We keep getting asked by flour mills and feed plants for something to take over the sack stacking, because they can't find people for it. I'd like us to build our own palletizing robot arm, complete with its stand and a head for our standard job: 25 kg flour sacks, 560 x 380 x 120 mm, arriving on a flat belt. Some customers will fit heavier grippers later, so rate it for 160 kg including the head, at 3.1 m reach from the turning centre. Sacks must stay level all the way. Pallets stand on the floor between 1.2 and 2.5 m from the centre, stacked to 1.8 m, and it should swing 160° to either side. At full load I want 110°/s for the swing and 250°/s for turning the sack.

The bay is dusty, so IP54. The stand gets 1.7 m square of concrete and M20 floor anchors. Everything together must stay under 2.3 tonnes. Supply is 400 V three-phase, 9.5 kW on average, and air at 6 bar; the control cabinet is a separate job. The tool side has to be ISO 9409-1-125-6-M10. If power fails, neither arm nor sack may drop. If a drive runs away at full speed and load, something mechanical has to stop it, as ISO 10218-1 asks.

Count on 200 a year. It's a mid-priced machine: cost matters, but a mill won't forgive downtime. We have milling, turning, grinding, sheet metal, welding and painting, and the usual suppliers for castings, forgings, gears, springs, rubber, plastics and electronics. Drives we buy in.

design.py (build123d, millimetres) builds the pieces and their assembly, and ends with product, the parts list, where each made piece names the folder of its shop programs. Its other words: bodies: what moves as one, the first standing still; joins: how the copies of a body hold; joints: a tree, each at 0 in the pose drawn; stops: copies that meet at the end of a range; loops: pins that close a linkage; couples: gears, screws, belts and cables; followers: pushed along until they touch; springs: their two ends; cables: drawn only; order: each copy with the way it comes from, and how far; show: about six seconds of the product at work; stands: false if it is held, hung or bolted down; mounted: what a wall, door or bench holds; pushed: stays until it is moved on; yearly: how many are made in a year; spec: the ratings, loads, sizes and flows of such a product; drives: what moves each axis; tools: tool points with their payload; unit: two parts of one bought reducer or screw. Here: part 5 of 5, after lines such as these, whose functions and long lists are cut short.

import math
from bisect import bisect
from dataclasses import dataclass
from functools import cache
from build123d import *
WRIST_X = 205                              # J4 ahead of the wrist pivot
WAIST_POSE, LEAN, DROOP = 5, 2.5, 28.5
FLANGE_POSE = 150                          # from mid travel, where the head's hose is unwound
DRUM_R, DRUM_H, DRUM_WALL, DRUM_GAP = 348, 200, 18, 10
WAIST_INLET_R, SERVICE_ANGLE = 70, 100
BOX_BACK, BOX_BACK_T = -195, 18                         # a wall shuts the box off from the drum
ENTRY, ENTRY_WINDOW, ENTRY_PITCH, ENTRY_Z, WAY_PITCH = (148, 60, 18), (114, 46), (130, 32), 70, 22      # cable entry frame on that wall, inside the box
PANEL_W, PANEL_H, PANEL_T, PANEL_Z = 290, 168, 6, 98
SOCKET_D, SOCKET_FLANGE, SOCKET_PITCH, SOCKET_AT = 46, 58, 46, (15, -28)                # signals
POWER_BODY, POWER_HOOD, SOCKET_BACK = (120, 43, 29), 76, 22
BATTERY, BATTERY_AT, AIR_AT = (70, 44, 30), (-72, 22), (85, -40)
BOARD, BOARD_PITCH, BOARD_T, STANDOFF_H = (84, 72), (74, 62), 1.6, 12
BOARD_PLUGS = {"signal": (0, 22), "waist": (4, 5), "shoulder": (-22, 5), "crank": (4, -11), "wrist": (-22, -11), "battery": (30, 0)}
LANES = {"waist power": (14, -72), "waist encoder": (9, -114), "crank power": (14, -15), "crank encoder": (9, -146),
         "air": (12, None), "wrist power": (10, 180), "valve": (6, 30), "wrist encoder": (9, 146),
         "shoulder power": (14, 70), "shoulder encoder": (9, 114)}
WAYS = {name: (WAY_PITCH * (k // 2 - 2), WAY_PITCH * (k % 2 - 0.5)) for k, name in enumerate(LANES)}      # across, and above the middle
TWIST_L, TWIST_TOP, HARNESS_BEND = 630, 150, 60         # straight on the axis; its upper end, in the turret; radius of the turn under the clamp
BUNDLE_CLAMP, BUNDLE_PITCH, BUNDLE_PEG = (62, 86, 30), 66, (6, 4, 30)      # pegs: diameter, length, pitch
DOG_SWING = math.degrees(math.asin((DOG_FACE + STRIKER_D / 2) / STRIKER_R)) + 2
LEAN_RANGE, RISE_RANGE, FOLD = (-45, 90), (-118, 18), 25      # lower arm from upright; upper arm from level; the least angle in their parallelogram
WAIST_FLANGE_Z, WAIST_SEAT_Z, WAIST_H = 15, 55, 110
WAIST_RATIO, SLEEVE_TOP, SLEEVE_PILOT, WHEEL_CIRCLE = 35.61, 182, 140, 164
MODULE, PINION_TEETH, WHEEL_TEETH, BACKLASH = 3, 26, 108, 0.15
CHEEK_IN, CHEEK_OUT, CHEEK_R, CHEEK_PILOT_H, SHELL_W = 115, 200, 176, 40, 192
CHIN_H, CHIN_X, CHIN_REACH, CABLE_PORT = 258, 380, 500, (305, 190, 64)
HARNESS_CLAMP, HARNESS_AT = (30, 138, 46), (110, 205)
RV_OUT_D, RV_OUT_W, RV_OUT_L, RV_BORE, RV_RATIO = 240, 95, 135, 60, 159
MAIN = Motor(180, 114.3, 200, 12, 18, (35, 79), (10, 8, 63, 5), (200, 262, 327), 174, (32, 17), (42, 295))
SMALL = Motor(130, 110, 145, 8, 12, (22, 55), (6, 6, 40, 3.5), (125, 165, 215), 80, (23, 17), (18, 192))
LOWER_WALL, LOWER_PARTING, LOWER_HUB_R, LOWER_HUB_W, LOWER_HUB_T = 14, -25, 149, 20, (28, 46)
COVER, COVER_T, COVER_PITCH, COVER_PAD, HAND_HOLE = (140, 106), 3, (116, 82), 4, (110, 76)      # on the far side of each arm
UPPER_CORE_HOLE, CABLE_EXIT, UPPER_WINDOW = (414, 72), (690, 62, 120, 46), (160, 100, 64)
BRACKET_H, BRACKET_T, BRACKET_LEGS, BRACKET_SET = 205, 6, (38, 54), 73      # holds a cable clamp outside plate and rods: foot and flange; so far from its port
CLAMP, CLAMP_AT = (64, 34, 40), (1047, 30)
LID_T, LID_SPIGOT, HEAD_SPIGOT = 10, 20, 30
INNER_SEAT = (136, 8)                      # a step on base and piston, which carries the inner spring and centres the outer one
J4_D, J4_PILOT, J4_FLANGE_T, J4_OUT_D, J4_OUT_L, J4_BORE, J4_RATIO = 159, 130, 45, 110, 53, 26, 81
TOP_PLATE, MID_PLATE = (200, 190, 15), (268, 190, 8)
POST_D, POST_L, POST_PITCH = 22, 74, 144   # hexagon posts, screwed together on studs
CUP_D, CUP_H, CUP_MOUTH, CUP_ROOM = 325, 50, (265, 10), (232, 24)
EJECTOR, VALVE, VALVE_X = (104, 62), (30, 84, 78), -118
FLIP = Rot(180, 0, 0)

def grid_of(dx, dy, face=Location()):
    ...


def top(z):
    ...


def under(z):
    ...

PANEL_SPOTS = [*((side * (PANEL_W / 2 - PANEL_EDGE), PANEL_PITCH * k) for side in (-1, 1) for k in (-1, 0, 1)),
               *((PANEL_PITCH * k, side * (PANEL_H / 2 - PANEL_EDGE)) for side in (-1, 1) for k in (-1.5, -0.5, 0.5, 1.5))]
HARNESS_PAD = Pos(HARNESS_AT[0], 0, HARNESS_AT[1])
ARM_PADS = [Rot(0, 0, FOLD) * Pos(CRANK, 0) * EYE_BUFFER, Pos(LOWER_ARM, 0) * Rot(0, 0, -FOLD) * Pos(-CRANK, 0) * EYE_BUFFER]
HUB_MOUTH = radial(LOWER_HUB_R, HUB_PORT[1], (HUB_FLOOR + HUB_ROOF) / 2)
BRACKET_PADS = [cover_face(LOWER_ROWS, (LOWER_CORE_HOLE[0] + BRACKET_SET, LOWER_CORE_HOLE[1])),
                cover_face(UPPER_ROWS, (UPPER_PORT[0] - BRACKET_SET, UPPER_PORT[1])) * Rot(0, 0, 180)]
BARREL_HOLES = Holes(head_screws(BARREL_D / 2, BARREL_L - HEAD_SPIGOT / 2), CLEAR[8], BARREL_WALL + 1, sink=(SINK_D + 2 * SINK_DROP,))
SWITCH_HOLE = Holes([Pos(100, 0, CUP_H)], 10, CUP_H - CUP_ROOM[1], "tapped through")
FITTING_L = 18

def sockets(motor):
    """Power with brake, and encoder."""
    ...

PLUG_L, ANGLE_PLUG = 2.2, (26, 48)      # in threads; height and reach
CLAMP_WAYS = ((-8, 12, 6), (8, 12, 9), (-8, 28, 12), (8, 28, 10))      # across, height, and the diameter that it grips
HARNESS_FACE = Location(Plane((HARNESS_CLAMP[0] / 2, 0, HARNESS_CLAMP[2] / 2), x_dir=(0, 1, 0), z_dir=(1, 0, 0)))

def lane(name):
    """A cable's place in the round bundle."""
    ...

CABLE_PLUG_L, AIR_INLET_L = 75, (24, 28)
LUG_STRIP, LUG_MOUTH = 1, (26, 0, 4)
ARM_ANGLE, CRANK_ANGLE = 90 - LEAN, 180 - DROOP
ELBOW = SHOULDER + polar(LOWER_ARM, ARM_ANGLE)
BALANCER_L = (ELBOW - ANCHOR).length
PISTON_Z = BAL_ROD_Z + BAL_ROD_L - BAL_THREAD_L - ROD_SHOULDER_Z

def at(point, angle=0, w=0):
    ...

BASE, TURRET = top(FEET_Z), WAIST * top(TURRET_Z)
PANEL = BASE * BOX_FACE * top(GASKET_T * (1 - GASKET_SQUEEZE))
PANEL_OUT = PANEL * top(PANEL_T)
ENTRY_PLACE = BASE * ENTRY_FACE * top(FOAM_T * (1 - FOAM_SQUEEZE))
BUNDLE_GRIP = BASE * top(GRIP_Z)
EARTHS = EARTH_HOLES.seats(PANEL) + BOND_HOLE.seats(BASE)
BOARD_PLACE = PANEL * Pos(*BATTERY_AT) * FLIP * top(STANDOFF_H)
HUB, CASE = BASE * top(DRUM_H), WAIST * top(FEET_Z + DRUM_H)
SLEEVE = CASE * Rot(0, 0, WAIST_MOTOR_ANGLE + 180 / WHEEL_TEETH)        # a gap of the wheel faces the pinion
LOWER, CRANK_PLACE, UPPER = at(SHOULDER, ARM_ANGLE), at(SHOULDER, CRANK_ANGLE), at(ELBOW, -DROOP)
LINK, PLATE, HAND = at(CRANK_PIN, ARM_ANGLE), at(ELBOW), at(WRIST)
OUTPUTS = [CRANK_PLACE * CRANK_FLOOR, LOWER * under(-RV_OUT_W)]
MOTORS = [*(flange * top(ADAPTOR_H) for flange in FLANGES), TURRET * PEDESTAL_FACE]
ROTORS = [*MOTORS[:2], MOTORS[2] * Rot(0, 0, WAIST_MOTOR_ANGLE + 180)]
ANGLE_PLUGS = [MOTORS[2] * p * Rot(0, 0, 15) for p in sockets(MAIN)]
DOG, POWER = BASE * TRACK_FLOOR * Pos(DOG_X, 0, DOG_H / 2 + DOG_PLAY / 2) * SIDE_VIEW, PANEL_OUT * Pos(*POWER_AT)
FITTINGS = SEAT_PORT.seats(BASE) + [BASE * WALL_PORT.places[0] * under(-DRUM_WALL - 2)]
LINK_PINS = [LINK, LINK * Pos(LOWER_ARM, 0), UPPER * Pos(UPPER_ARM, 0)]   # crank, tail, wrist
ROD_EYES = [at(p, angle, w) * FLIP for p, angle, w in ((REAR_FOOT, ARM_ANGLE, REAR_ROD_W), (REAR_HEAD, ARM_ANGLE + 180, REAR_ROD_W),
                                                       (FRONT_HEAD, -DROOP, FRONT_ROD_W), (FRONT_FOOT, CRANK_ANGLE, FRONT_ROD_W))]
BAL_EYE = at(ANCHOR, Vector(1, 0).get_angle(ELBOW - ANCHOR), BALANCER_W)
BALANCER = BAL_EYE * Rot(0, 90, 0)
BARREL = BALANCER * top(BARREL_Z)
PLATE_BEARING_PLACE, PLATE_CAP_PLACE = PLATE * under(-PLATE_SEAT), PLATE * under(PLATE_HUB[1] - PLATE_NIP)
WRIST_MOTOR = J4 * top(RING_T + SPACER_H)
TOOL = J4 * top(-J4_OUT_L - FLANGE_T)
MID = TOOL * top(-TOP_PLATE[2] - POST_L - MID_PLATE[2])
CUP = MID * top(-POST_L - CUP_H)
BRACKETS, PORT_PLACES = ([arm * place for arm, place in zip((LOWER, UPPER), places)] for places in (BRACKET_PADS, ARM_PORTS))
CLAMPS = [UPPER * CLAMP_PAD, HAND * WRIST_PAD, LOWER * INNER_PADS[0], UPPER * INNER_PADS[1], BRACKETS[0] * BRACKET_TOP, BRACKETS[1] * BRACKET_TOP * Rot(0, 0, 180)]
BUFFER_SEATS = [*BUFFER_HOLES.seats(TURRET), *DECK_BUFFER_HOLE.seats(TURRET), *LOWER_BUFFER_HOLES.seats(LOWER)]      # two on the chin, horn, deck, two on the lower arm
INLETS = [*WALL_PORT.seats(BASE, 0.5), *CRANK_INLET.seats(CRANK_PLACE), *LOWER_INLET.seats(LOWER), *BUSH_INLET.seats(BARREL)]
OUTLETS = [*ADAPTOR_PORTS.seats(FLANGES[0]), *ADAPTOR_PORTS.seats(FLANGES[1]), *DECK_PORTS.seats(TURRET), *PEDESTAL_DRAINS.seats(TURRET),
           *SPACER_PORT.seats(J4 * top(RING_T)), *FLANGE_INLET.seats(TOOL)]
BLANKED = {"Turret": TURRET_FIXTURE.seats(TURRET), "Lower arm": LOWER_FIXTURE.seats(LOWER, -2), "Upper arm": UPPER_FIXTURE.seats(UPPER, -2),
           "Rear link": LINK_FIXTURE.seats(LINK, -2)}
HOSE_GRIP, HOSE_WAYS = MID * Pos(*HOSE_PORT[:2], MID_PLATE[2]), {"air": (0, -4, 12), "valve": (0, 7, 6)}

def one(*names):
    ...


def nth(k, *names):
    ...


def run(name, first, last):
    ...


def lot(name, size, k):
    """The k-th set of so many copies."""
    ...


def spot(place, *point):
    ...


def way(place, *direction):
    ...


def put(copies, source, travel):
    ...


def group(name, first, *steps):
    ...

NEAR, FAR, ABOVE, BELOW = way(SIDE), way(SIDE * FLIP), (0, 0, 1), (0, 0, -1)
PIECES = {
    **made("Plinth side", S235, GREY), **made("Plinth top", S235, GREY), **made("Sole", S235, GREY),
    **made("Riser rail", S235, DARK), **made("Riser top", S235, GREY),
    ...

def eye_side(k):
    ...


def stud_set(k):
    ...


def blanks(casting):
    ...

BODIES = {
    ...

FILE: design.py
    "wrist": one("Wrist", "Wrist reducer case", "Wrist motor ring", "Wrist adaptor", "Wrist stator", "Wrist brake", "Wrist encoder", "Wrist plug", "Wrist dowel")
    + eye_side(3) + stud_set(5) + run("Wrist case screw", 1, 16) + run("Wrist motor screw", 1, 4) + lot("Clamp screw", 2, 2) + run("Wrist ring", 1, 2)
    + ["Cable clamp-2", "Encoder plug-3", "Grease plug-9"],
    "wrist rotor": one("Wrist rotor", "Wrist key", "Wrist reducer input", "Wrist input screw"),
    "head": one("Wrist reducer output", "Tool flange", "Top plate", "Middle plate", "Ejector", "Valve", "Suction hose", "Suction cup", "Vacuum switch",
                "Suction grid", "Suction lip", "Hose tail", "Hose grommet", "Tool dowel", "Centring ring", "Sack") + nth(2, "Wrist dowel", "Port ring") + ["Grease plug-10"]
    + run("Tool flange screw", 1, 6) + run("Head screw", 1, 6) + run("Post", 1, 8) + run("Post stud", 1, 8) + run("Post screw", 1, 4)
    + run("Ejector screw", 1, 6) + run("Grid screw", 1, 4) + run("Hose clip", 1, 2),
}

# All welds are MAG fillets or butt seams; the hoods are TIG-welded.
JOINS = [
    *[[f"{name}-{k}", other, "weld"] for k in range(1, 5) for name, others in (("Plinth side", ["Plinth top-1"]), ("Riser rail", ["Sole-1", "Riser top-1"]))
      for other in [*others, f"{name}-{k % 4 + 1}"]],
    *[[f"Rod eye-{k}", "Rear rod-1" if k < 3 else "Front rod-1", "weld"] for k in range(1, 5)],
    *[[f"Hood lid-{k}", f"Motor hood-{k}", "weld"] for k in (1, 2)], *[[dog, "Crush tube-1", "weld"] for dog in run("Stop dog", 1, 2)],
    ["Barrel base-1", "Barrel-1", "weld"], ["Balancer lug-1", "Barrel head-1", "weld"], ["Suction lip-1", "Suction cup-1", "glue"],
    ["Support pin-1", "Crank-1", "press"], ["Support inner ring-1", "Support pin-1", "press"], ["Centre inner ring-1", "Waist reducer sleeve-1", "press"],
    ["Elbow pin-1", "Upper arm-1", "press"], ["Tube seal-1", "Turret-1", "press"], *[[copy, "Barrel base-1", "press"] for copy in one("Rod bush", "Rod wiper", "Spring guide")],
    *[[f"Link pin-{k + 1}", eye, "press"] for k, eye in enumerate(one("Crank", "Upper arm", "Wrist"))],
    *[[f"Link cone-{k}", f"Link pin-{(k + 1) // 2}", "press"] for k in range(1, 7)],
    *[[f"{name}-{k}", "Rear link-1" if k < 5 else "Upper arm-1", "press"] for k in range(1, 7) for name in ("Link seal", "Link cup")],
    *[[f"{name}-{k}", seat, "press"] for k in (1, 2) for name, seat in (("Elbow cone", "Elbow pin-1"), ("Elbow cup", "Lower arm-1"), ("Elbow seal", "Lower arm-1"))],
    *[[f"Rod outer ring-{k + 1}", eye, "press"] for k, eye in enumerate(["Balancer eye-1", *run("Rod eye", 1, 4), "Balancer lug-1"])],
    *[[f"Cup plug-{k + 1}", casting, "press"] for k, casting in enumerate(one("Upper arm", "Rear link", "Rear link"))],
    # The pins are a light drive fit in their reamed holes, and are set with retaining compound; a diamond's lands stand across the line to its pilot.
    ["Tool dowel-1", "Tool flange-1", "press"],
    *[[f"Clocking dowel-{k + 1}", seat, "press"] for k, seat in enumerate(one("Base", "Turret", "Turret", "Turret", "Crank", "Lower arm"))],
    *[[f"Wrist dowel-{k + 1}", seat, "press"] for k, seat in enumerate(one("Wrist", "Tool flange"))],
    *[[pin, "Riser top-1", "press"] for pin in one("Foot dowel", "Diamond pin")],
    *[["Suction hose-1", spigot, "press"] for spigot in one("Ejector", "Hose tail")], *[[clip, "Suction hose-1", "clamp"] for clip in run("Hose clip", 1, 2)],
    ["Bundle clamp-1", "Harness sleeve-1", "clamp"],
    ["Striker-1", "Turret-1", "press"], ["Centring ring-1", "Top plate-1", "press"], ["Plate seal-1", "Elbow plate-1", "press"],
    *[[grommet, "Turret-1", "snap"] for grommet in run("Cheek grommet", 1, 2)], ["Hose grommet-1", "Middle plate-1", "snap"],
    ["Hub grommet-1", "Lower arm-1", "snap"], ["Arm grommet-1", "Lower arm-1", "snap"], ["Arm grommet-2", "Upper arm-1", "snap"],
    *[[cap, "Plinth top-1", "press"] for cap in run("Anchor cap", 1, 12)],
    *[[plug, f"{casting}-1", "press"] for casting in BLANKED for plug in blanks(casting)],
    ["Tube ring-1", "Cable tube-1", "press"],     # it only lies in the hub's groove, squeezed 22% against the tube
]


def hinge(name, on, moves, place, axis, **more):
    return {"name": name, "type": "hinge", "on": on, "moves": moves, "at": spot(place), "axis": axis, **more}


# The pivots from elbow to balancer head have no stops and swing only as far as their loops take them, 136 degrees at most
JOINTS = [
    hinge("waist", "base", "turret", TURRET, ABOVE, range=[-180 - WAIST_POSE, 180 - WAIST_POSE]),
    hinge("stop dog", "base", "stop dog", HUB, ABOVE, range=[-DOG_SWING, DOG_SWING]),
    hinge("shoulder", "turret", "lower arm", OUTPUTS[1], FAR, range=[limit - LEAN for limit in LEAN_RANGE], after={"crank": 6}),
    hinge("crank", "turret", "crank", OUTPUTS[0], NEAR, range=[limit + DROOP for limit in RISE_RANGE], after={"shoulder": 47.5}),
    hinge("elbow", "lower arm", "upper arm", UPPER, NEAR),
    hinge("crank pin", "crank", "rear link", LINK, NEAR),
    hinge("plate pivot", "lower arm", "elbow plate", PLATE_BEARING_PLACE, NEAR),
    hinge("rear rod foot", "turret", "rear rod", ROD_EYES[0], NEAR),
    hinge("front rod head", "elbow plate", "front rod", ROD_EYES[2], NEAR),
    hinge("wrist pitch", "upper arm", "wrist", HAND, NEAR),
    hinge("balancer head", "lower arm", "barrel", BAL_EYE * Pos(BALANCER_L, 0), NEAR),
    {"name": "balancer stroke", "type": "slide", "on": "barrel", "moves": "balancer rod", "at": spot(BARREL), "axis": way(BALANCER * FLIP), "range": [-2, 275]},
    hinge("flange", "wrist", "head", TOOL, ABOVE, range=[-270 - FLANGE_POSE, 270 - FLANGE_POSE]),
    hinge("centre wheel", "turret", "centre wheel", SLEEVE * top(WAIST_H), ABOVE),
    hinge("waist rotor", "turret", "waist rotor", MOTORS[2], ABOVE),
    hinge("shoulder rotor", "turret", "shoulder rotor", MOTORS[1], FAR),
    hinge("crank rotor", "turret", "crank rotor", MOTORS[0], NEAR),
    hinge("wrist rotor", "wrist", "wrist rotor", WRIST_MOTOR, ABOVE),
]


def motor_parts(k):
    return nth(k, "Main stator", "Main rotor", "Main brake", "Main encoder")


def pivot_steps(name, k, caps, screws, count):
    """Draw the pin in and add its spacer; then from each side: seal, bearing, shim, cap and screws."""
    steps = [put(f"{name} pin-{k}", NEAR, 280), put(f"{name} spacer-{k}", FAR, 70)]
    for n, source, cap in zip((2 * k - 1, 2 * k), (NEAR, FAR), caps):
        steps += [put(f"{name} seal-{n}", source, 70), put(nth(n, f"{name} cone", f"{name} cup"), source, 60),
                  put(f"{name} shim-{n}", source, 30), put(cap, source, 40), put(lot(screws, count, n), source, 50)]
    return steps


def link_pivot_steps(k):
    return pivot_steps("Link", k, lot("Link cap", 2, k), "Cap screw", 6)


def shoulder_steps(k, source):
    down = way(MOTORS[k - 1] * sockets(MAIN)[0])
    inner = FAR if k == 1 else NEAR
    return [group(f"reducer {k}", nth(k, "Arm reducer case", "Arm reducer output"), put(f"Output ring-{k}", inner, 20), put(f"Flange ring-{k}", source, 100)),
            put(f"@reducer {k}", source, 200), put(lot("Hub screw", 12, k), source, 180), put(f"Motor flange-{k}", source, 100),
            put(lot("Cheek screw", 24, k), source, 130), put(lot("Grease plug", 2, k), source, 80), put(f"Main motor ring-{k}", source, 20),
            group(f"motor {k}", motor_parts(k), put(f"Main key-{k}", way(ROTORS[k - 1], 1, 0, 0), 20), put(f"Arm reducer input-{k}", inner, 90),
                  put(f"Input screw-{k}", inner, 110)),
            put(f"@motor {k}", source, 170), put(lot("Main motor screw", 4, k), source, 360),
            group(f"hood {k}", f"Motor hood-{k}", put(f"Hood lid-{k}", source, 20)), put(f"@hood {k}", source, 340),
            put(lot("Lid screw", 4, k), source, 20), put(nth(k, "Main plug", "Encoder plug"), down, 40)]


def blank_steps(casting):
    return [put(blanks(casting)[::2], NEAR, 20), put(blanks(casting)[1::2], FAR, 20)]


def cover_steps(k):
    return [put(nth(k, "Arm grommet", "Cable bracket"), FAR, 30), put(lot("Bracket screw", 2, k), FAR, 220),
            *[put(copies, FAR, 220) for n in (k + 2, k + 4) for copies in (f"Cable clamp-{n}", lot("Clamp screw", 2, n))],
            put(f"Arm cover-{k}", FAR, 20), put(lot("Cover screw", 4, k), FAR, 30)]


def bearing_steps(k, source):
    return [put(nth(k, "Rod inner ring", "Rod outer ring"), source, 50), put(f"Circlip-{k}", source, 30)]


def end_steps(source, *ks):
    return [put([f"{name}-{k}" for k in ks], source, 50) for name in ("End washer", "End screw")]


def rod_steps(name, k):
    along = way(ROD_EYES[2 * k - 2], 1, 0, 0)
    return [group(name, f"Rod eye-{2 * k - 1}", put(f"{name}-1", along, 40), put(f"Rod eye-{2 * k}", along, 40), *bearing_steps(2 * k, FAR), *bearing_steps(2 * k + 1, FAR)),
            put(f"@{name}", FAR, 60), *end_steps(FAR, 2 * k, 2 * k + 1)]


OUTWARD, INWARD, ALONG, BACK = way(PANEL), way(PANEL * FLIP), way(BALANCER), way(BALANCER * FLIP)
ORDER = [
    {"put": one("Plinth side")}, put(nth(2, "Plinth side") + nth(4, "Plinth side"), ABOVE, 300), put("Plinth side-3", ABOVE, 300), put("Plinth top-1", ABOVE, 50),
    put(run("Anchor cap", 1, 12), ABOVE, 20),
    group("riser", "Sole-1", put(["Riser rail-1", "Riser rail-3"], ABOVE, 100), put(["Riser rail-2", "Riser rail-4"], ABOVE, 100), put("Riser top-1", ABOVE, 50),
          put(one("Foot dowel", "Diamond pin"), ABOVE, 40)),
    put("@riser", ABOVE, 50), put(run("Sole bolt", 1, 20), ABOVE, 60),
    group("waist reducer", one("Waist reducer hub", "Waist reducer case", "Waist reducer sleeve"), put("Waist case ring-1", ABOVE, 150),
          put(one("Waist hub ring", "Tube ring", "Port ring"), BELOW, 30), put("Centre wheel-1", ABOVE, 40), put(run("Wheel screw", 1, 8), ABOVE, 50),
          put(one("Centre inner ring", "Centre outer ring"), ABOVE, 30)),
    group("waist stop", "Crush tube-1", put("Stop dog-1", way(DOG * FLIP), 20), put("Stop dog-2", way(DOG), 20)),
    group("base", "Base-1", put(one("Clocking dowel") + run("Eye bolt", 1, 2), ABOVE, 50), put("@waist stop", ABOVE, 60),
          put("Dog keeper-1", ABOVE, 60), put(run("Keeper screw", 1, 4), ABOVE, 60),
          put("Grease nipple-1", way(INLETS[0]), 20), *[put(f"Grease fitting-{k + 1}", way(p), 20) for k, p in enumerate(FITTINGS)],
          *[put(copy, OUTWARD, 200) for copy in nth(3, "Earth lock washer", "Earth lug", "Earth screw")]),
    # The harness is laid into sleeve and clamp on the bench, and goes up the cable tube with its hanger.
    group("hanger", "Harness hanger-1", put("Bundle clamp-1", OUTWARD, 20), put("Harness sleeve-1", ABOVE, 420), put(run("Bundle screw", 1, 2), OUTWARD, 80)),
    group("waist", "Turret-1", *blank_steps("Turret"), put(run("Grease plug", 7, 8), way(OUTLETS[6]), 20),
          put("Tube seal-1", BELOW, 200), put(["Clocking dowel-2", "Striker-1"], BELOW, 50),
          put("@waist reducer", BELOW, 200), put(run("Waist case screw", 1, 24), BELOW, 80),
          put("Cable tube-1", BELOW, 300), put("@base", BELOW, 100), put(run("Waist hub screw", 1, 16), BELOW, 240),
          put("@hanger", BELOW, 420), put(run("Hanger screw", 1, 2), BELOW, 240)),
    put("@waist", ABOVE, 400), put(run("Foot washer", 1, 8), ABOVE, 30), put(run("Foot bolt", 1, 8), ABOVE, 80),
    put(run("Grease plug", 5, 6) + run("Buffer", 1, 2) + ["Small buffer-2", "Main motor ring-3", "Harness clamp-1"], ABOVE, 30), put(run("Harness screw", 1, 2), ABOVE, 60),
    put(run("Buffer screw", 1, 2) + ["Buffer screw-4"], ABOVE, 80), *[put(copy, way(BUFFER_SEATS[2]), 80) for copy in ("Small buffer-1", "Buffer screw-3")],
    put(["Cheek grommet-1", "Clocking dowel-3"], NEAR, 40), put(["Cheek grommet-2", "Clocking dowel-4"], FAR, 40),
    group("waist motor", motor_parts(3), put("Main key-3", way(ROTORS[2], 1, 0, 0), 20), put("Pinion-1", BELOW, 100), put("Pinion washer-1", BELOW, 30),
          put("Pinion screw-1", BELOW, 60)),
    put("@waist motor", ABOVE, 150), put(lot("Main motor screw", 4, 3), ABOVE, 360), put(one("Angle plug", "Angle encoder plug"), NEAR, 30),
    group("crank", "Crank-1", put("Support pin-1", FAR, 80), put(one("Support inner ring", "Support outer ring"), FAR, 40), put("Clocking dowel-5", NEAR, 30),
          put("Grease nipple-2", way(INLETS[1]), 20)),
    group("lower arm", "Lower arm-1", *blank_steps("Lower arm"), put("Clocking dowel-6", FAR, 30), put(run("Spare screw", 1, 2), NEAR, 30),
          *[put(copy, way(LOWER * seat), 80) for k, seat in enumerate(ARM_PADS) for copy in (f"Small buffer-{k + 3}", f"Buffer screw-{k + 5}")],
          put("Grease nipple-3", way(INLETS[2]), 20), put("Hub grommet-1", way(LOWER * HUB_MOUTH), 40), *cover_steps(1), put("@crank", NEAR, 150)),
    put("@lower arm", ABOVE, 450), *shoulder_steps(1, NEAR), *shoulder_steps(2, FAR),
    group("upper arm", "Upper arm-1", *blank_steps("Upper arm"), put("Cup plug-1", NEAR, 30), *cover_steps(2)),
    put("@upper arm", ABOVE, 300),
    *pivot_steps("Elbow", 1, one("Balancer trunnion", "Plate trunnion"), "Trunnion screw", 8),
    group("rear link", "Rear link-1", *blank_steps("Rear link"), put(run("Cup plug", 2, 3), FAR, 30)), put("@rear link", way(LINK, 0, 1, 0), 250),
    *link_pivot_steps(1), *link_pivot_steps(2),
    put("Wrist-1", way(HAND, 1, -0.5, 0), 200), *link_pivot_steps(3),
    group("elbow plate", "Elbow plate-1", put("Plate seal-1", FAR, 90), put(one("Plate inner ring", "Plate outer ring"), FAR, 80)), put("@elbow plate", FAR, 120),
    put("Plate washer-1", FAR, 30), put("End screw-7", FAR, 40), put("Plate cap-1", FAR, 30), put(run("Plate cap screw", 1, 6), FAR, 30),
    put("Stud-1", NEAR, 60), put(lot("Stud screw", 6, 1), NEAR, 60), put(run("Stud", 2, 5), FAR, 60), put(run("Stud screw", 7, 30), FAR, 60),
    *rod_steps("Rear rod", 1), *rod_steps("Front rod", 2),
    group("piston", "Piston-1", put("Guide band-1", ALONG, 30), put("Balancer rod-1", BACK, 100), put("Jam nut-2", ALONG, 30)),
    group("barrel head", "Barrel head-1", put("Balancer lug-1", ALONG, 20), *bearing_steps(6, NEAR)),
    group("balancer eye", "Balancer eye-1", *bearing_steps(1, NEAR)),
    group("barrel base", "Barrel base-1", put("Rod bush-1", ALONG, 60), put("Spring guide-1", ALONG, 40)),
    # A press holds the springs, at 7.4 kN, from the piston's going in until the head is screwed fast and the jack bolts are in; the plugs take their place last.
    group("balancer", "Barrel-1", put("@barrel base", BACK, 450), put(["Rod wiper-1", "Grease nipple-4"], BACK, 20), put("Outer spring-1", ALONG, 800),
          put("Inner spring-1", ALONG, 800), put("@piston", ALONG, 950), put("@barrel head", ALONG, 50),
          *[put(f"Barrel screw-{k + 1}", way(p), 30) for k, p in enumerate(BARREL_HOLES.seats(BARREL))], put("Jam nut-1", BACK, 70), put("@balancer eye", BACK, 70)),
    put("@balancer", NEAR, 200), *end_steps(NEAR, 1, 6), put(run("Jack plug", 1, 2), ALONG, 30),
    group("wrist reducer", one("Wrist reducer case", "Wrist reducer output"), put("Wrist ring-1", ABOVE, 80)),
    put("Wrist dowel-1", BELOW, 20), put("@wrist reducer", BELOW, 100), put(run("Wrist case screw", 1, 16), BELOW, 70),
    group("wrist adaptor", "Wrist adaptor-1", put("Wrist ring-2", BELOW, 20), put("Wrist motor ring-1", ABOVE, 20),
          put("Grease plug-9", way(OUTLETS[8]), 20)),
    put("@wrist adaptor", ABOVE, 60),
    group("wrist motor", one("Wrist stator", "Wrist rotor", "Wrist brake", "Wrist encoder"), put("Wrist key-1", way(WRIST_MOTOR, 1, 0, 0), 20),
          put("Wrist reducer input-1", BELOW, 70), put("Wrist input screw-1", BELOW, 80)),
    put("@wrist motor", ABOVE, 120), put(run("Wrist motor screw", 1, 4), ABOVE, 280), put(["Wrist plug-1", "Encoder plug-3"], NEAR, 30),
    put(run("Cable clamp", 1, 2), NEAR, 20), put(run("Clamp screw", 1, 4), NEAR, 60),
    group("tool flange", "Tool flange-1", put(nth(2, "Wrist dowel", "Port ring"), ABOVE, 20), put("Tool dowel-1", BELOW, 30), put("Grease plug-10", way(OUTLETS[9]), 20)),
    put("@tool flange", BELOW, 20), put(run("Tool flange screw", 1, 6), BELOW, 60),
    group("top plate", "Top plate-1", put("Centring ring-1", ABOVE, 20)), put("@top plate", BELOW, 30), put(run("Head screw", 1, 6), BELOW, 40),
    group("ejector", "Middle plate-1", put(one("Ejector", "Valve", "Hose grommet"), ABOVE, 60), put(run("Ejector screw", 1, 6), BELOW, 40), put("Suction hose-1", BELOW, 40),
          put(run("Hose clip", 1, 2), BELOW, 70)),
    # The head is built and tested on the bench; four screws from above fix it, each brought to the front by turning the flange.
    group("head", "Suction cup-1", put(one("Suction lip", "Suction grid"), BELOW, 50), put(run("Grid screw", 1, 4), BELOW, 60),
          put(one("Vacuum switch", "Hose tail") + run("Post stud", 5, 8), ABOVE, 30), put(run("Post", 5, 8), ABOVE, 40), put(run("Post stud", 1, 4), ABOVE, 30),
          put("@ejector", ABOVE, 100), put(run("Post", 1, 4), ABOVE, 30)),
    put("@head", BELOW, 40),
    *[{"put": [f"Post screw-{k + 1}"], "path": [(0, 0, 40), tuple(2 * (p.position - TOOL.position))]} for k, p in enumerate(grid_of(POST_PITCH, POST_PITCH, TOOL))],
    group("panel", "Connector plate-1", put(one("Base socket", "Power socket", "Battery box", "Air inlet"), OUTWARD, 40), put(run("Socket screw", 1, 10), OUTWARD, 40),
          put(run("Standoff", 1, 4) + one("Air inlet nut"), INWARD, 40),
          *[put(run(name, 1, 2), INWARD, 20) for name in ("Earth lock washer", "Earth lug", "Earth screw")],
          put("Backup board-1", INWARD, 20), put(run("Board screw", 1, 4), INWARD, 20)),
    *[put(copies, OUTWARD, 250) for copies in ("Entry gasket-1", "Entry frame-1", run("Entry screw", 1, 4))],
    put("Gasket-1", OUTWARD, 20), put("@panel", OUTWARD, 60), put(run("Panel screw", 1, len(PANEL_SPOTS)), OUTWARD, 30),
    put(one("Base plug", "Power plug"), OUTWARD, 30),
    put("Sack-1", BELOW, 50),
]


# Behind the connector plate each lead lies in a bight, so that the plate comes 150 off its gasket: how far it swings across and up, and how deep it lies
BIGHTS = {"waist power": (-36, 58, 106), "waist encoder": (94, 56, 120), "crank power": (-114, -6, 106), "crank encoder": (74, 60, 126),
          "air": (-68, 56, 118), "wrist power": (-84, 50, 88), "valve": (-110, 20, 152), "wrist encoder": (108, 44, 136),
          "shoulder power": (76, -58, 102), "shoulder encoder": (36, 32, 136), "bond": (110, -34, 156)}
POWER_PINS = {"waist": 36, "crank": 12, "wrist": -12, "shoulder": -36, "earth": -50}
BOND_ENDS = [lug * Pos(LUG_MOUTH) * Pos(18, 0, 18) for lug in EARTHS[1:]]
# The shoulder's slack, lying level in the turret's trough: 440 of cable, for 280 between its two grips at most.
LOOP = ((200, 0, 215, 1, -0.4, -0.1), (245, -55, 220, 0, -1, 0.1), (195, -102, 240, -1, 0, 0.25), (146, -50, 262, 0, 1, 0.1), (168, 12, 266, 0.6, 0.7, 0.2))
PALE, HOSE, BLACK_CABLE, EARTH_WIRE = "#deded8 plastic", "#d8d2b0 plastic", "black rubber", "#9fb82a plastic"
ROBOT_CABLE, ROBOT_HOSE = (f"PUR robot {kind}, rated for torsion of +/-360 degrees a metre" for kind in ("cable", "air hose"))


def course(body, place, *rows):
    """Points of a cable on one body; each row is a point and the way on from it."""
    return [[body, spot(place, *row[:3]), way(place, *Vector(row[3:]).normalized())] for row in rows]


def in_bundle(left, above, *rows):
    """The rows of one cable, which lies so far left of its bundle's middle and so far above it."""
    for row in rows:
        on = Vector(row[3:]).normalized()
        aside = Vector(0, 0, 1).cross(on).normalized()
        yield *(Vector(row[:3]) + aside * left + on.cross(aside) * above), *on


def rounded(radius, *corners):
    """The rows of a cable that runs straight from corner to corner, and bends round each."""
    for a, b, c in zip(corners, corners[1:], corners[2:]):
        into, on = (b - a).normalized(), (c - b).normalized()
        leg = radius * math.tan(math.radians(into.get_angle(on)) / 2)
        yield *(b - into * leg), *into
        yield *(b + on * leg), *on


def bight(name, d, start, end):
    """A lead's slack in the connector box, between two places."""
    (x, y, deep), (start, end), radius = BIGHTS[name], ((PANEL.inverse() * p).position for p in (start, end)), 3 * d
    out, back = radius + 1 - deep, -radius - 1 - deep
    return course("base", PANEL, *rounded(radius, start, Vector(start.X, start.Y, out), Vector(x, y, out), Vector(x, y, back), Vector(end.X, end.Y, back), end))


def cable(d, finish, *courses):
    return {"d": d, "finish": finish, "through": [point for points in courses for point in points]}


def harness_lead(name, finish, *courses):
    return {**cable(LANES[name][0], finish, *courses), "bought": ROBOT_HOSE if name == "air" else ROBOT_CABLE}


def leaves(body, place, z):
    return course(body, place, (0, 0, z, 0, 0, 1))


def enters(body, place, z):
    return course(body, place, (0, 0, z, 0, 0, -1))


def board_plug(name):
    return BOARD_PLACE * Pos(*BOARD_PLUGS[name], BOARD_T + 10)


def signal_pin(x, y):
    return PANEL_OUT * Pos(*SOCKET_AT) * Pos(x, y) * under(-SOCKET_BACK)


def power_pin(name):
    return POWER * Pos(POWER_PINS[name], 0) * under(-SOCKET_BACK)


def trunk(name):
    """From the connector plate through the entry frame, down to the bundle clamp, and up the waist's axis to the harness clamp; it twists between these two clamps."""
    d, (x, y, _), (axis, _, kind) = LANES[name][0], lane(name), name.partition(" ")
    start = {"power": lambda: power_pin(axis), "encoder": lambda: board_plug(axis), "valve": lambda: signal_pin(8, -6),
             "air": lambda: PANEL_OUT * Pos(*AIR_AT) * under(-AIR_INLET_L[0])}[kind or axis]()
    across, above = WAYS[name]
    entry = ENTRY_PLACE * Pos(-across, above, ENTRY[2])
    fall, low = -2 * HARNESS_BEND - x, -BUNDLE_CLAMP[2] / 2
    return (leaves("base", start, 0) + bight(name, d, start, entry) + enters("base", entry, 0) + enters("base", entry, -ENTRY[2] - BOX_BACK_T)
            + course("base", BASE, (fall, across, ENTRY_Z + above - (fall - BOX_BACK), 0, 0, -1))
            + course("base", BUNDLE_GRIP, (fall, y, low, 0, 0, -1), (-HARNESS_BEND, y, low - HARNESS_BEND - x, 1, 0, 0), (x, y, low, 0, 0, 1), (x, y, -low, 0, 0, 1))
            + course("turret", TURRET, (x, y, TWIST_TOP, 0, 0, 1))
            + course("turret", TURRET * HARNESS_PAD * HARNESS_FACE, *((across, above, z, 0, 0, 1) for z in (-HARNESS_CLAMP[0], 0))))


def through_port(name, side, ahead):
    """Out through the port in the near (-1) or far (1) cheek."""
    px, pz = CABLE_PORT[0] + 11 * ahead, CABLE_PORT[1] + WAYS[name][1]
    return trunk(name) + course("turret", TURRET, *((px, side * y, pz, 0, side, 0) for y in (SHELL_W - 25, SHELL_W + 8)))


def to_arm_motor(name, k):
    side, power = 2 * k - 1, name.endswith("power")
    socket = MOTORS[k] * sockets(MAIN)[not power]
    x = (TURRET.inverse() * socket).position.X
    return harness_lead(name, PALE, through_port(name, side, -side * (1 if power or not k else -1)),
                        course("turret", TURRET, ((x + CABLE_PORT[0]) / 2, side * 440, 85 if power else 125, (x - CABLE_PORT[0]) / 300, side, 0)),
                        enters("turret", socket, PLUG_L * MAIN.plugs[not power]))

def to_waist_motor(name, k, *rows):
    return harness_lead(name, PALE, through_port(name, -1, -1), course("turret", TURRET, *rows),
                        course("turret", ANGLE_PLUGS[k], (-ANGLE_PLUG[1], 0, ANGLE_PLUG[0], 1, 0, 0)))


def along_arms(name):
    """Gripped on each side of shoulder, elbow and wrist. The elbow's loop, 670 long, lies free across that axis and only bends: its clamps are 620 apart at most."""
    a, h = next((across, height) for across, height, d in CLAMP_WAYS if d == LANES[name][0])
    w, hub = h - CLAMP[2] / 2, HUB_MOUTH.position.Z
    grip = [(a, side * CLAMP[1] / 2, h, 0, -1, 0) for side in (1, -1)]
    elbow = at(ELBOW, (ARM_ANGLE - DROOP) / 2) * under(sum(pad.position.Z for pad in BRACKET_PADS) / 2 - BRACKET_H) * Rot(0, 0, 90)
    ports = (-LOWER_WALL - 3, BRACKET_H - BRACKET_SET + COVER_PAD)
    return (trunk(name) + course("turret", TURRET, *in_bundle(-w, a, *LOOP))
            + course("lower arm", LOWER * HUB_MOUTH, *((-w, -a, z, 0, 0, -1) for z in (3, -LOWER_WALL - 7)))
            + course("lower arm", LOWER, (0, a - 5, hub + w - 6, 1, -0.3, 0), (LOWER_HUB_R, a - 25, hub + w, 1, 0, 0), (300, -28 - w, a - 25, 1, 0, 0.7))
            + course("lower arm", CLAMPS[2], *grip) + course("lower arm", PORT_PLACES[0], (-150, a, w - 165, 1, 0, 0.15), *((-w, a, z, 0, 0, 1) for z in ports))
            + course("lower arm", CLAMPS[4], *grip) + course("lower arm", elbow, (a, 0, h, 0, -1, 0)) + course("upper arm", CLAMPS[5], *grip)
            + course("upper arm", PORT_PLACES[1], *((w, a, z, 0, 0, -1) for z in ports[::-1])) + course("upper arm", CLAMPS[3], *grip)
            + course("upper arm", UPPER, (CABLE_EXIT[0] - a, CABLE_EXIT[1] - w, 52 + a / 2, 1, -0.08, 0.6), (830, 54 + a, 82 + w, 1, -0.06, 0))
            + course("upper arm", CLAMPS[0], *grip) + course("upper arm", UPPER, (1190 + a, -95 + a, 88 + w, 0.6, -0.8, 0)) + course("wrist", CLAMPS[1], *grip))


def to_wrist_motor(name, k):
    x = WRIST_X + SMALL.plug_at[0] * (1 - 2 * k)
    return harness_lead(name, PALE, along_arms(name), course("wrist", HAND, (x - 25, -45, 122 - 12 * k, 1, 0.8, 0.25), (x + 12, 80, 145, 0, 1, 0.1)),
                        enters("wrist", WRIST_MOTOR * sockets(SMALL)[k], PLUG_L * SMALL.plugs[k]))


def to_valve(name, finish, z):
    """Between the wrist's clamp and the head's grommet hang 850 of hose; wound round the flange at either end of its range, it needs 750."""
    y = HOSE_WAYS[name][1]
    return harness_lead(name, finish, along_arms(name),
                        course("wrist", HAND, (WRIST_X, z - 175, 130, 1, -0.1, 0.1), (390, z - 165, 30 - 2 * y, 0.3, -0.1, -0.9), (385, z - 180, -130, -0.4, -0.1, -1),
                               (315, z - 188, -178, -1, -0.1, 0.1), (282, z - 195, -115, 0.2, -0.1, 1)),
                        course("head", HOSE_GRIP, (0, y, 25, 0, 0, -1), (0, y, -MID_PLATE[2] - 3, 0, 0, -1)),
                        course("head", MID, (105, 88, z - 88, -0.35, 1, 0), (10, 135, z - 65, -1, 0, 0.4), (-75, 112, z - 8, -1, -0.6, 0.4), (VALVE_X, VALVE[1] / 2, z, 0, -1, 0)))


def into_lug(k):
    return course("base", EARTHS[k] * top(0.7), (*LUG_MOUTH, -1, 0, 0))


def to_cabinet(d, start, length, reach, y):
    return cable(d, BLACK_CABLE, leaves("base", start, length),
                 course("base", Location(), (-reach, y, 300, -0.7, 0, -1), (-reach - 260, y, d / 2, -1, 0, 0), (-reach - 320, y, d / 2, -1, 0, 0)))


# Supplies, all from the controller's cabinet, which holds the isolator, a 32 A breaker and a fuse for each rail, and is left out:
#   400 V three-phase: one servo driver an axis -> power plug -> that axis's power cable -> stator.
#     A main axis (1.6 N m an ampere) draws 25 A rated and 60 A for a second, in 4 mm2; the wrist 7 A and 20 A, in 1.5 mm2.
#   24 V, 4 A: the four brake outputs -> power plug -> a screened pair in each power cable -> brake. Without it the brakes close.
#   5 V, 1 A: the encoder inputs -> signal plug -> backup board (fused) -> that axis's encoder cable -> encoder and thermal protector.
#   3.6 V, 1 mA: battery -> backup board (125 mA fuse, resistor and diode, then a resistor for each axis) -> encoder cables.
#     It keeps the turn counts while the cabinet is off; a capacitor of 1 F keeps them for five minutes while the cell is changed.
#   24 V, 0.5 A: one output and one input -> signal plug -> valve cable -> valve, and on from its terminal box to the vacuum switch.
#   Earth: power plug -> connector plate -> bonding lead -> base, and a core in each power cable.
#   Air, 6 bar: air inlet -> hose -> valve -> ejector. The valve is open without current, so a stop doesn't drop the sack.
# The stop buttons are on cabinet, pendant and fence; they cut the drivers and the brake outputs. The robot has no fan.
# The cables lie greased and untied in their sleeve; the bend over the cable tube gives the length that their twist takes up.
CABLES = [
    to_waist_motor("waist power", 0, (215, -310, 205, -1, -0.2, 0.35), (55, -335, 345, -0.9, 0, 1), (-55, -313, 464, 0, 0, 1)),
    to_waist_motor("waist encoder", 1, (205, -290, 222, -1, -0.2, 0.25), (20, -320, 320, -1, 0, 0.9), (-128, -313, 468, -0.25, 0, 1)),
    to_arm_motor("crank power", 0), to_arm_motor("crank encoder", 0), to_arm_motor("shoulder power", 1), to_arm_motor("shoulder encoder", 1),
    to_wrist_motor("wrist power", 0), to_wrist_motor("wrist encoder", 1), to_valve("air", HOSE, 35), to_valve("valve", PALE, 55),
    cable(10, HOSE, course("head", MID, (VALVE_X + VALVE[0] / 2, 0, 40, 1, 0, 0), (-EJECTOR[0] / 2, 0, 40, 1, 0, 0))),
    cable(4, PALE, leaves("head", SWITCH_HOLE.seats(CUP)[0], 42),
          course("head", MID, (100, -22, -16, 0, -1, 0), (40, -112, -10, -1, 0, 0.1), (-85, -108, 25, -1, 0.3, 0.2), (VALVE_X, -VALVE[1] / 2, 35, 0, 1, 0))),
    cable(9, BLACK_CABLE, leaves("base", signal_pin(-6, 6), 0), course("base", PANEL, (-32, -11, -62, -1, 0.25, 0)), enters("base", board_plug("signal"), 0)),
    cable(3, "red plastic", course("base", PANEL * Pos(*BATTERY_AT), (0, 0, PANEL_T, 0, 0, -1), (12, 0, -7, 1, 0, 0), (44, 0, -7, 1, 0, 0), (58, 0, -22, 0, 0, -1),
                                   (44, 0, -37, -1, 0, 0)), enters("base", board_plug("battery"), 0)),
    cable(5, EARTH_WIRE, leaves("base", power_pin("earth"), 0), course("base", PANEL, (-11, 17, -35, -0.3, -1, 0), (-22, -28, -22, -0.15, -1, 0.6)), into_lug(0)),
    cable(5, EARTH_WIRE, course("base", EARTHS[1] * top(0.7), (*LUG_MOUTH, 1, 0, 0)), leaves("base", BOND_ENDS[0], 0), bight("bond", 5, *BOND_ENDS),
          enters("base", BOND_ENDS[1], 0), into_lug(2)),
    cable(6, HOSE, leaves("base", FITTINGS[0], FITTING_L), course("base", BASE * Rot(0, 0, SERVICE_ANGLE), (WAIST_INLET_R + 42, 0, DRUM_H / 2, 1, 0, 0)),
          enters("base", FITTINGS[1], FITTING_L)),     # the waist's grease tube
    to_cabinet(26, POWER, POWER_BODY[2] + POWER_HOOD, 850, -80), to_cabinet(16, PANEL_OUT * Pos(*SOCKET_AT), CABLE_PLUG_L, 825, -35),
    to_cabinet(12, PANEL_OUT * Pos(*AIR_AT), AIR_INLET_L[1], 780, -120),
]

# Of each buffer: what arms, payload and rotor bring at full speed, what it takes before the castings meet, and its force.
END_STOPS = [{"limit": limit, "buffer": copy, "joules": brought, "rated_joules": taken, "crush_newtons": force} for limit, copy, brought, taken, force in (
    ("shoulder forward", "Buffer-1", 3300, 4000, 175000), ("shoulder back", "Small buffer-1", 3150, 3700, 145000),
    ("crank up", "Small buffer-2", 2100, 3200, 145000), ("crank down", "Buffer-2", 2100, 3400, 175000),
    ("arms folded", "Small buffer-3", 3050, 3600, 145000), ("arms stretched", "Small buffer-4", 3050, 3700, 145000))]

product = {
    "name": "Four-axis sack palletizer",
    "yearly": 200,
    "pieces": PIECES,
    "bodies": BODIES,
    "joins": JOINS,
    "joints": JOINTS,
    "loops": [{"between": ["rear link", "upper arm"], "at": spot(LINK_PINS[1]), "axis": NEAR},
              {"between": ["rear rod", "elbow plate"], "at": spot(ROD_EYES[1]), "axis": NEAR},
              {"between": ["front rod", "wrist"], "at": spot(ROD_EYES[3]), "axis": NEAR},
              {"between": ["balancer rod", "turret"], "at": spot(BAL_EYE), "axis": NEAR}],
    "couples": [{"follows": "centre wheel", "drive": "waist", "ratio": -WAIST_RATIO, "between": one("Waist reducer sleeve", "Waist reducer hub"), "unit": True},
                {"follows": "waist rotor", "drive": "centre wheel", "ratio": -WHEEL_TEETH / PINION_TEETH, "between": one("Pinion", "Centre wheel")},
                {"follows": "crank rotor", "drive": "crank", "ratio": RV_RATIO, "between": nth(1, "Arm reducer input", "Arm reducer output"), "unit": True},
                {"follows": "shoulder rotor", "drive": "shoulder", "ratio": RV_RATIO, "between": nth(2, "Arm reducer input", "Arm reducer output"), "unit": True},
                {"follows": "wrist rotor", "drive": "flange", "ratio": J4_RATIO, "between": one("Wrist reducer input", "Wrist reducer output"), "unit": True}],
    "stops": [{"joint": "stop dog", "at": side * DOG_SWING, "between": [dog, "Base-1"]} for side, dog in zip((1, -1), run("Stop dog", 1, 2))],
    "followers": [{"joint": "stop dog", "between": [dog, "Striker-1"], "pushed": True} for dog in run("Stop dog", 1, 2)],
    # Each drive is rated by its reducer; at 80% efficiency the motors give 4730, 5090, 5090 and 415 N m, and at top speed 3880, 3880, 3730 and 415.
    # Arms, head and payload ask 3200 N m of the crank at most, and 3500 of the shoulder: of its 6900 at full reach the balancer takes 3700.
    # There the support bearing takes 50 kN, and so keeps the tilt on the shoulder's reducer within the 11 kN m that it is rated for.
    "drives": [{"joint": "waist", "by": nth(3, "Main stator", "Main rotor"), "rated": 3100, "peak": 7800, "speed": 130, "brake": True},
               {"joint": "shoulder", "by": nth(2, "Main stator", "Main rotor"), "rated": 4900, "peak": 12250, "speed": 130, "brake": True},
               {"joint": "crank", "by": nth(1, "Main stator", "Main rotor"), "rated": 4900, "peak": 12250, "speed": 135, "brake": True},
               {"joint": "flange", "by": one("Wrist stator", "Wrist rotor"), "rated": 410, "peak": 1020, "speed": 300, "brake": True}],
    "tools": [{"on": "Tool flange-1", "at": spot(TOOL), "payload_kg": 160}],
    "springs": [{"copy": copy, "from": ["barrel", spot(BARREL, 0, 0, LID_SPIGOT + step)], "to": ["balancer rod", spot(BALANCER, 0, 0, PISTON_Z - step)]}
                for copy, step in (("Outer spring-1", 0), ("Inner spring-1", INNER_SEAT[1]))],
    "cables": CABLES,
    "order": ORDER,
    "show": [{"move": {"waist": -35, "shoulder": 42, "crank": -28, "flange": 35}, "seconds": 1.4},
             {"move": {"shoulder": 5, "crank": 12}, "seconds": 1},
             {"move": {"waist": 150, "flange": -240}, "seconds": 1.8},
             {"move": {"shoulder": 55, "crank": -20}, "seconds": 1},
             {"move": {"waist": 0, "shoulder": 0, "crank": 0, "flange": 0}, "seconds": 1.6}],
    "stands": False,
    "mounted": run("Plinth side", 1, 4),     # by twelve M20 floor anchors, which belong to the site
    # IP54 holds for motors, reducers, pivots, plugs and the connector box; the cable ways hold only sheathed cable, and drain below.
    "spec": {"grams": 1955000, "volts": 400, "watts": 9500, "ip": 54, "mates": [["Tool flange-1", "PCD 125"]], "end_stops": END_STOPS,
             "flows": [{"of": "air", "in": spot(CUP, 0, 0, CUP_ROOM[1]), "out": spot(MID, 0, 0, MID_PLATE[2] + EJECTOR[1] - 5), "bore": 20}]},
}
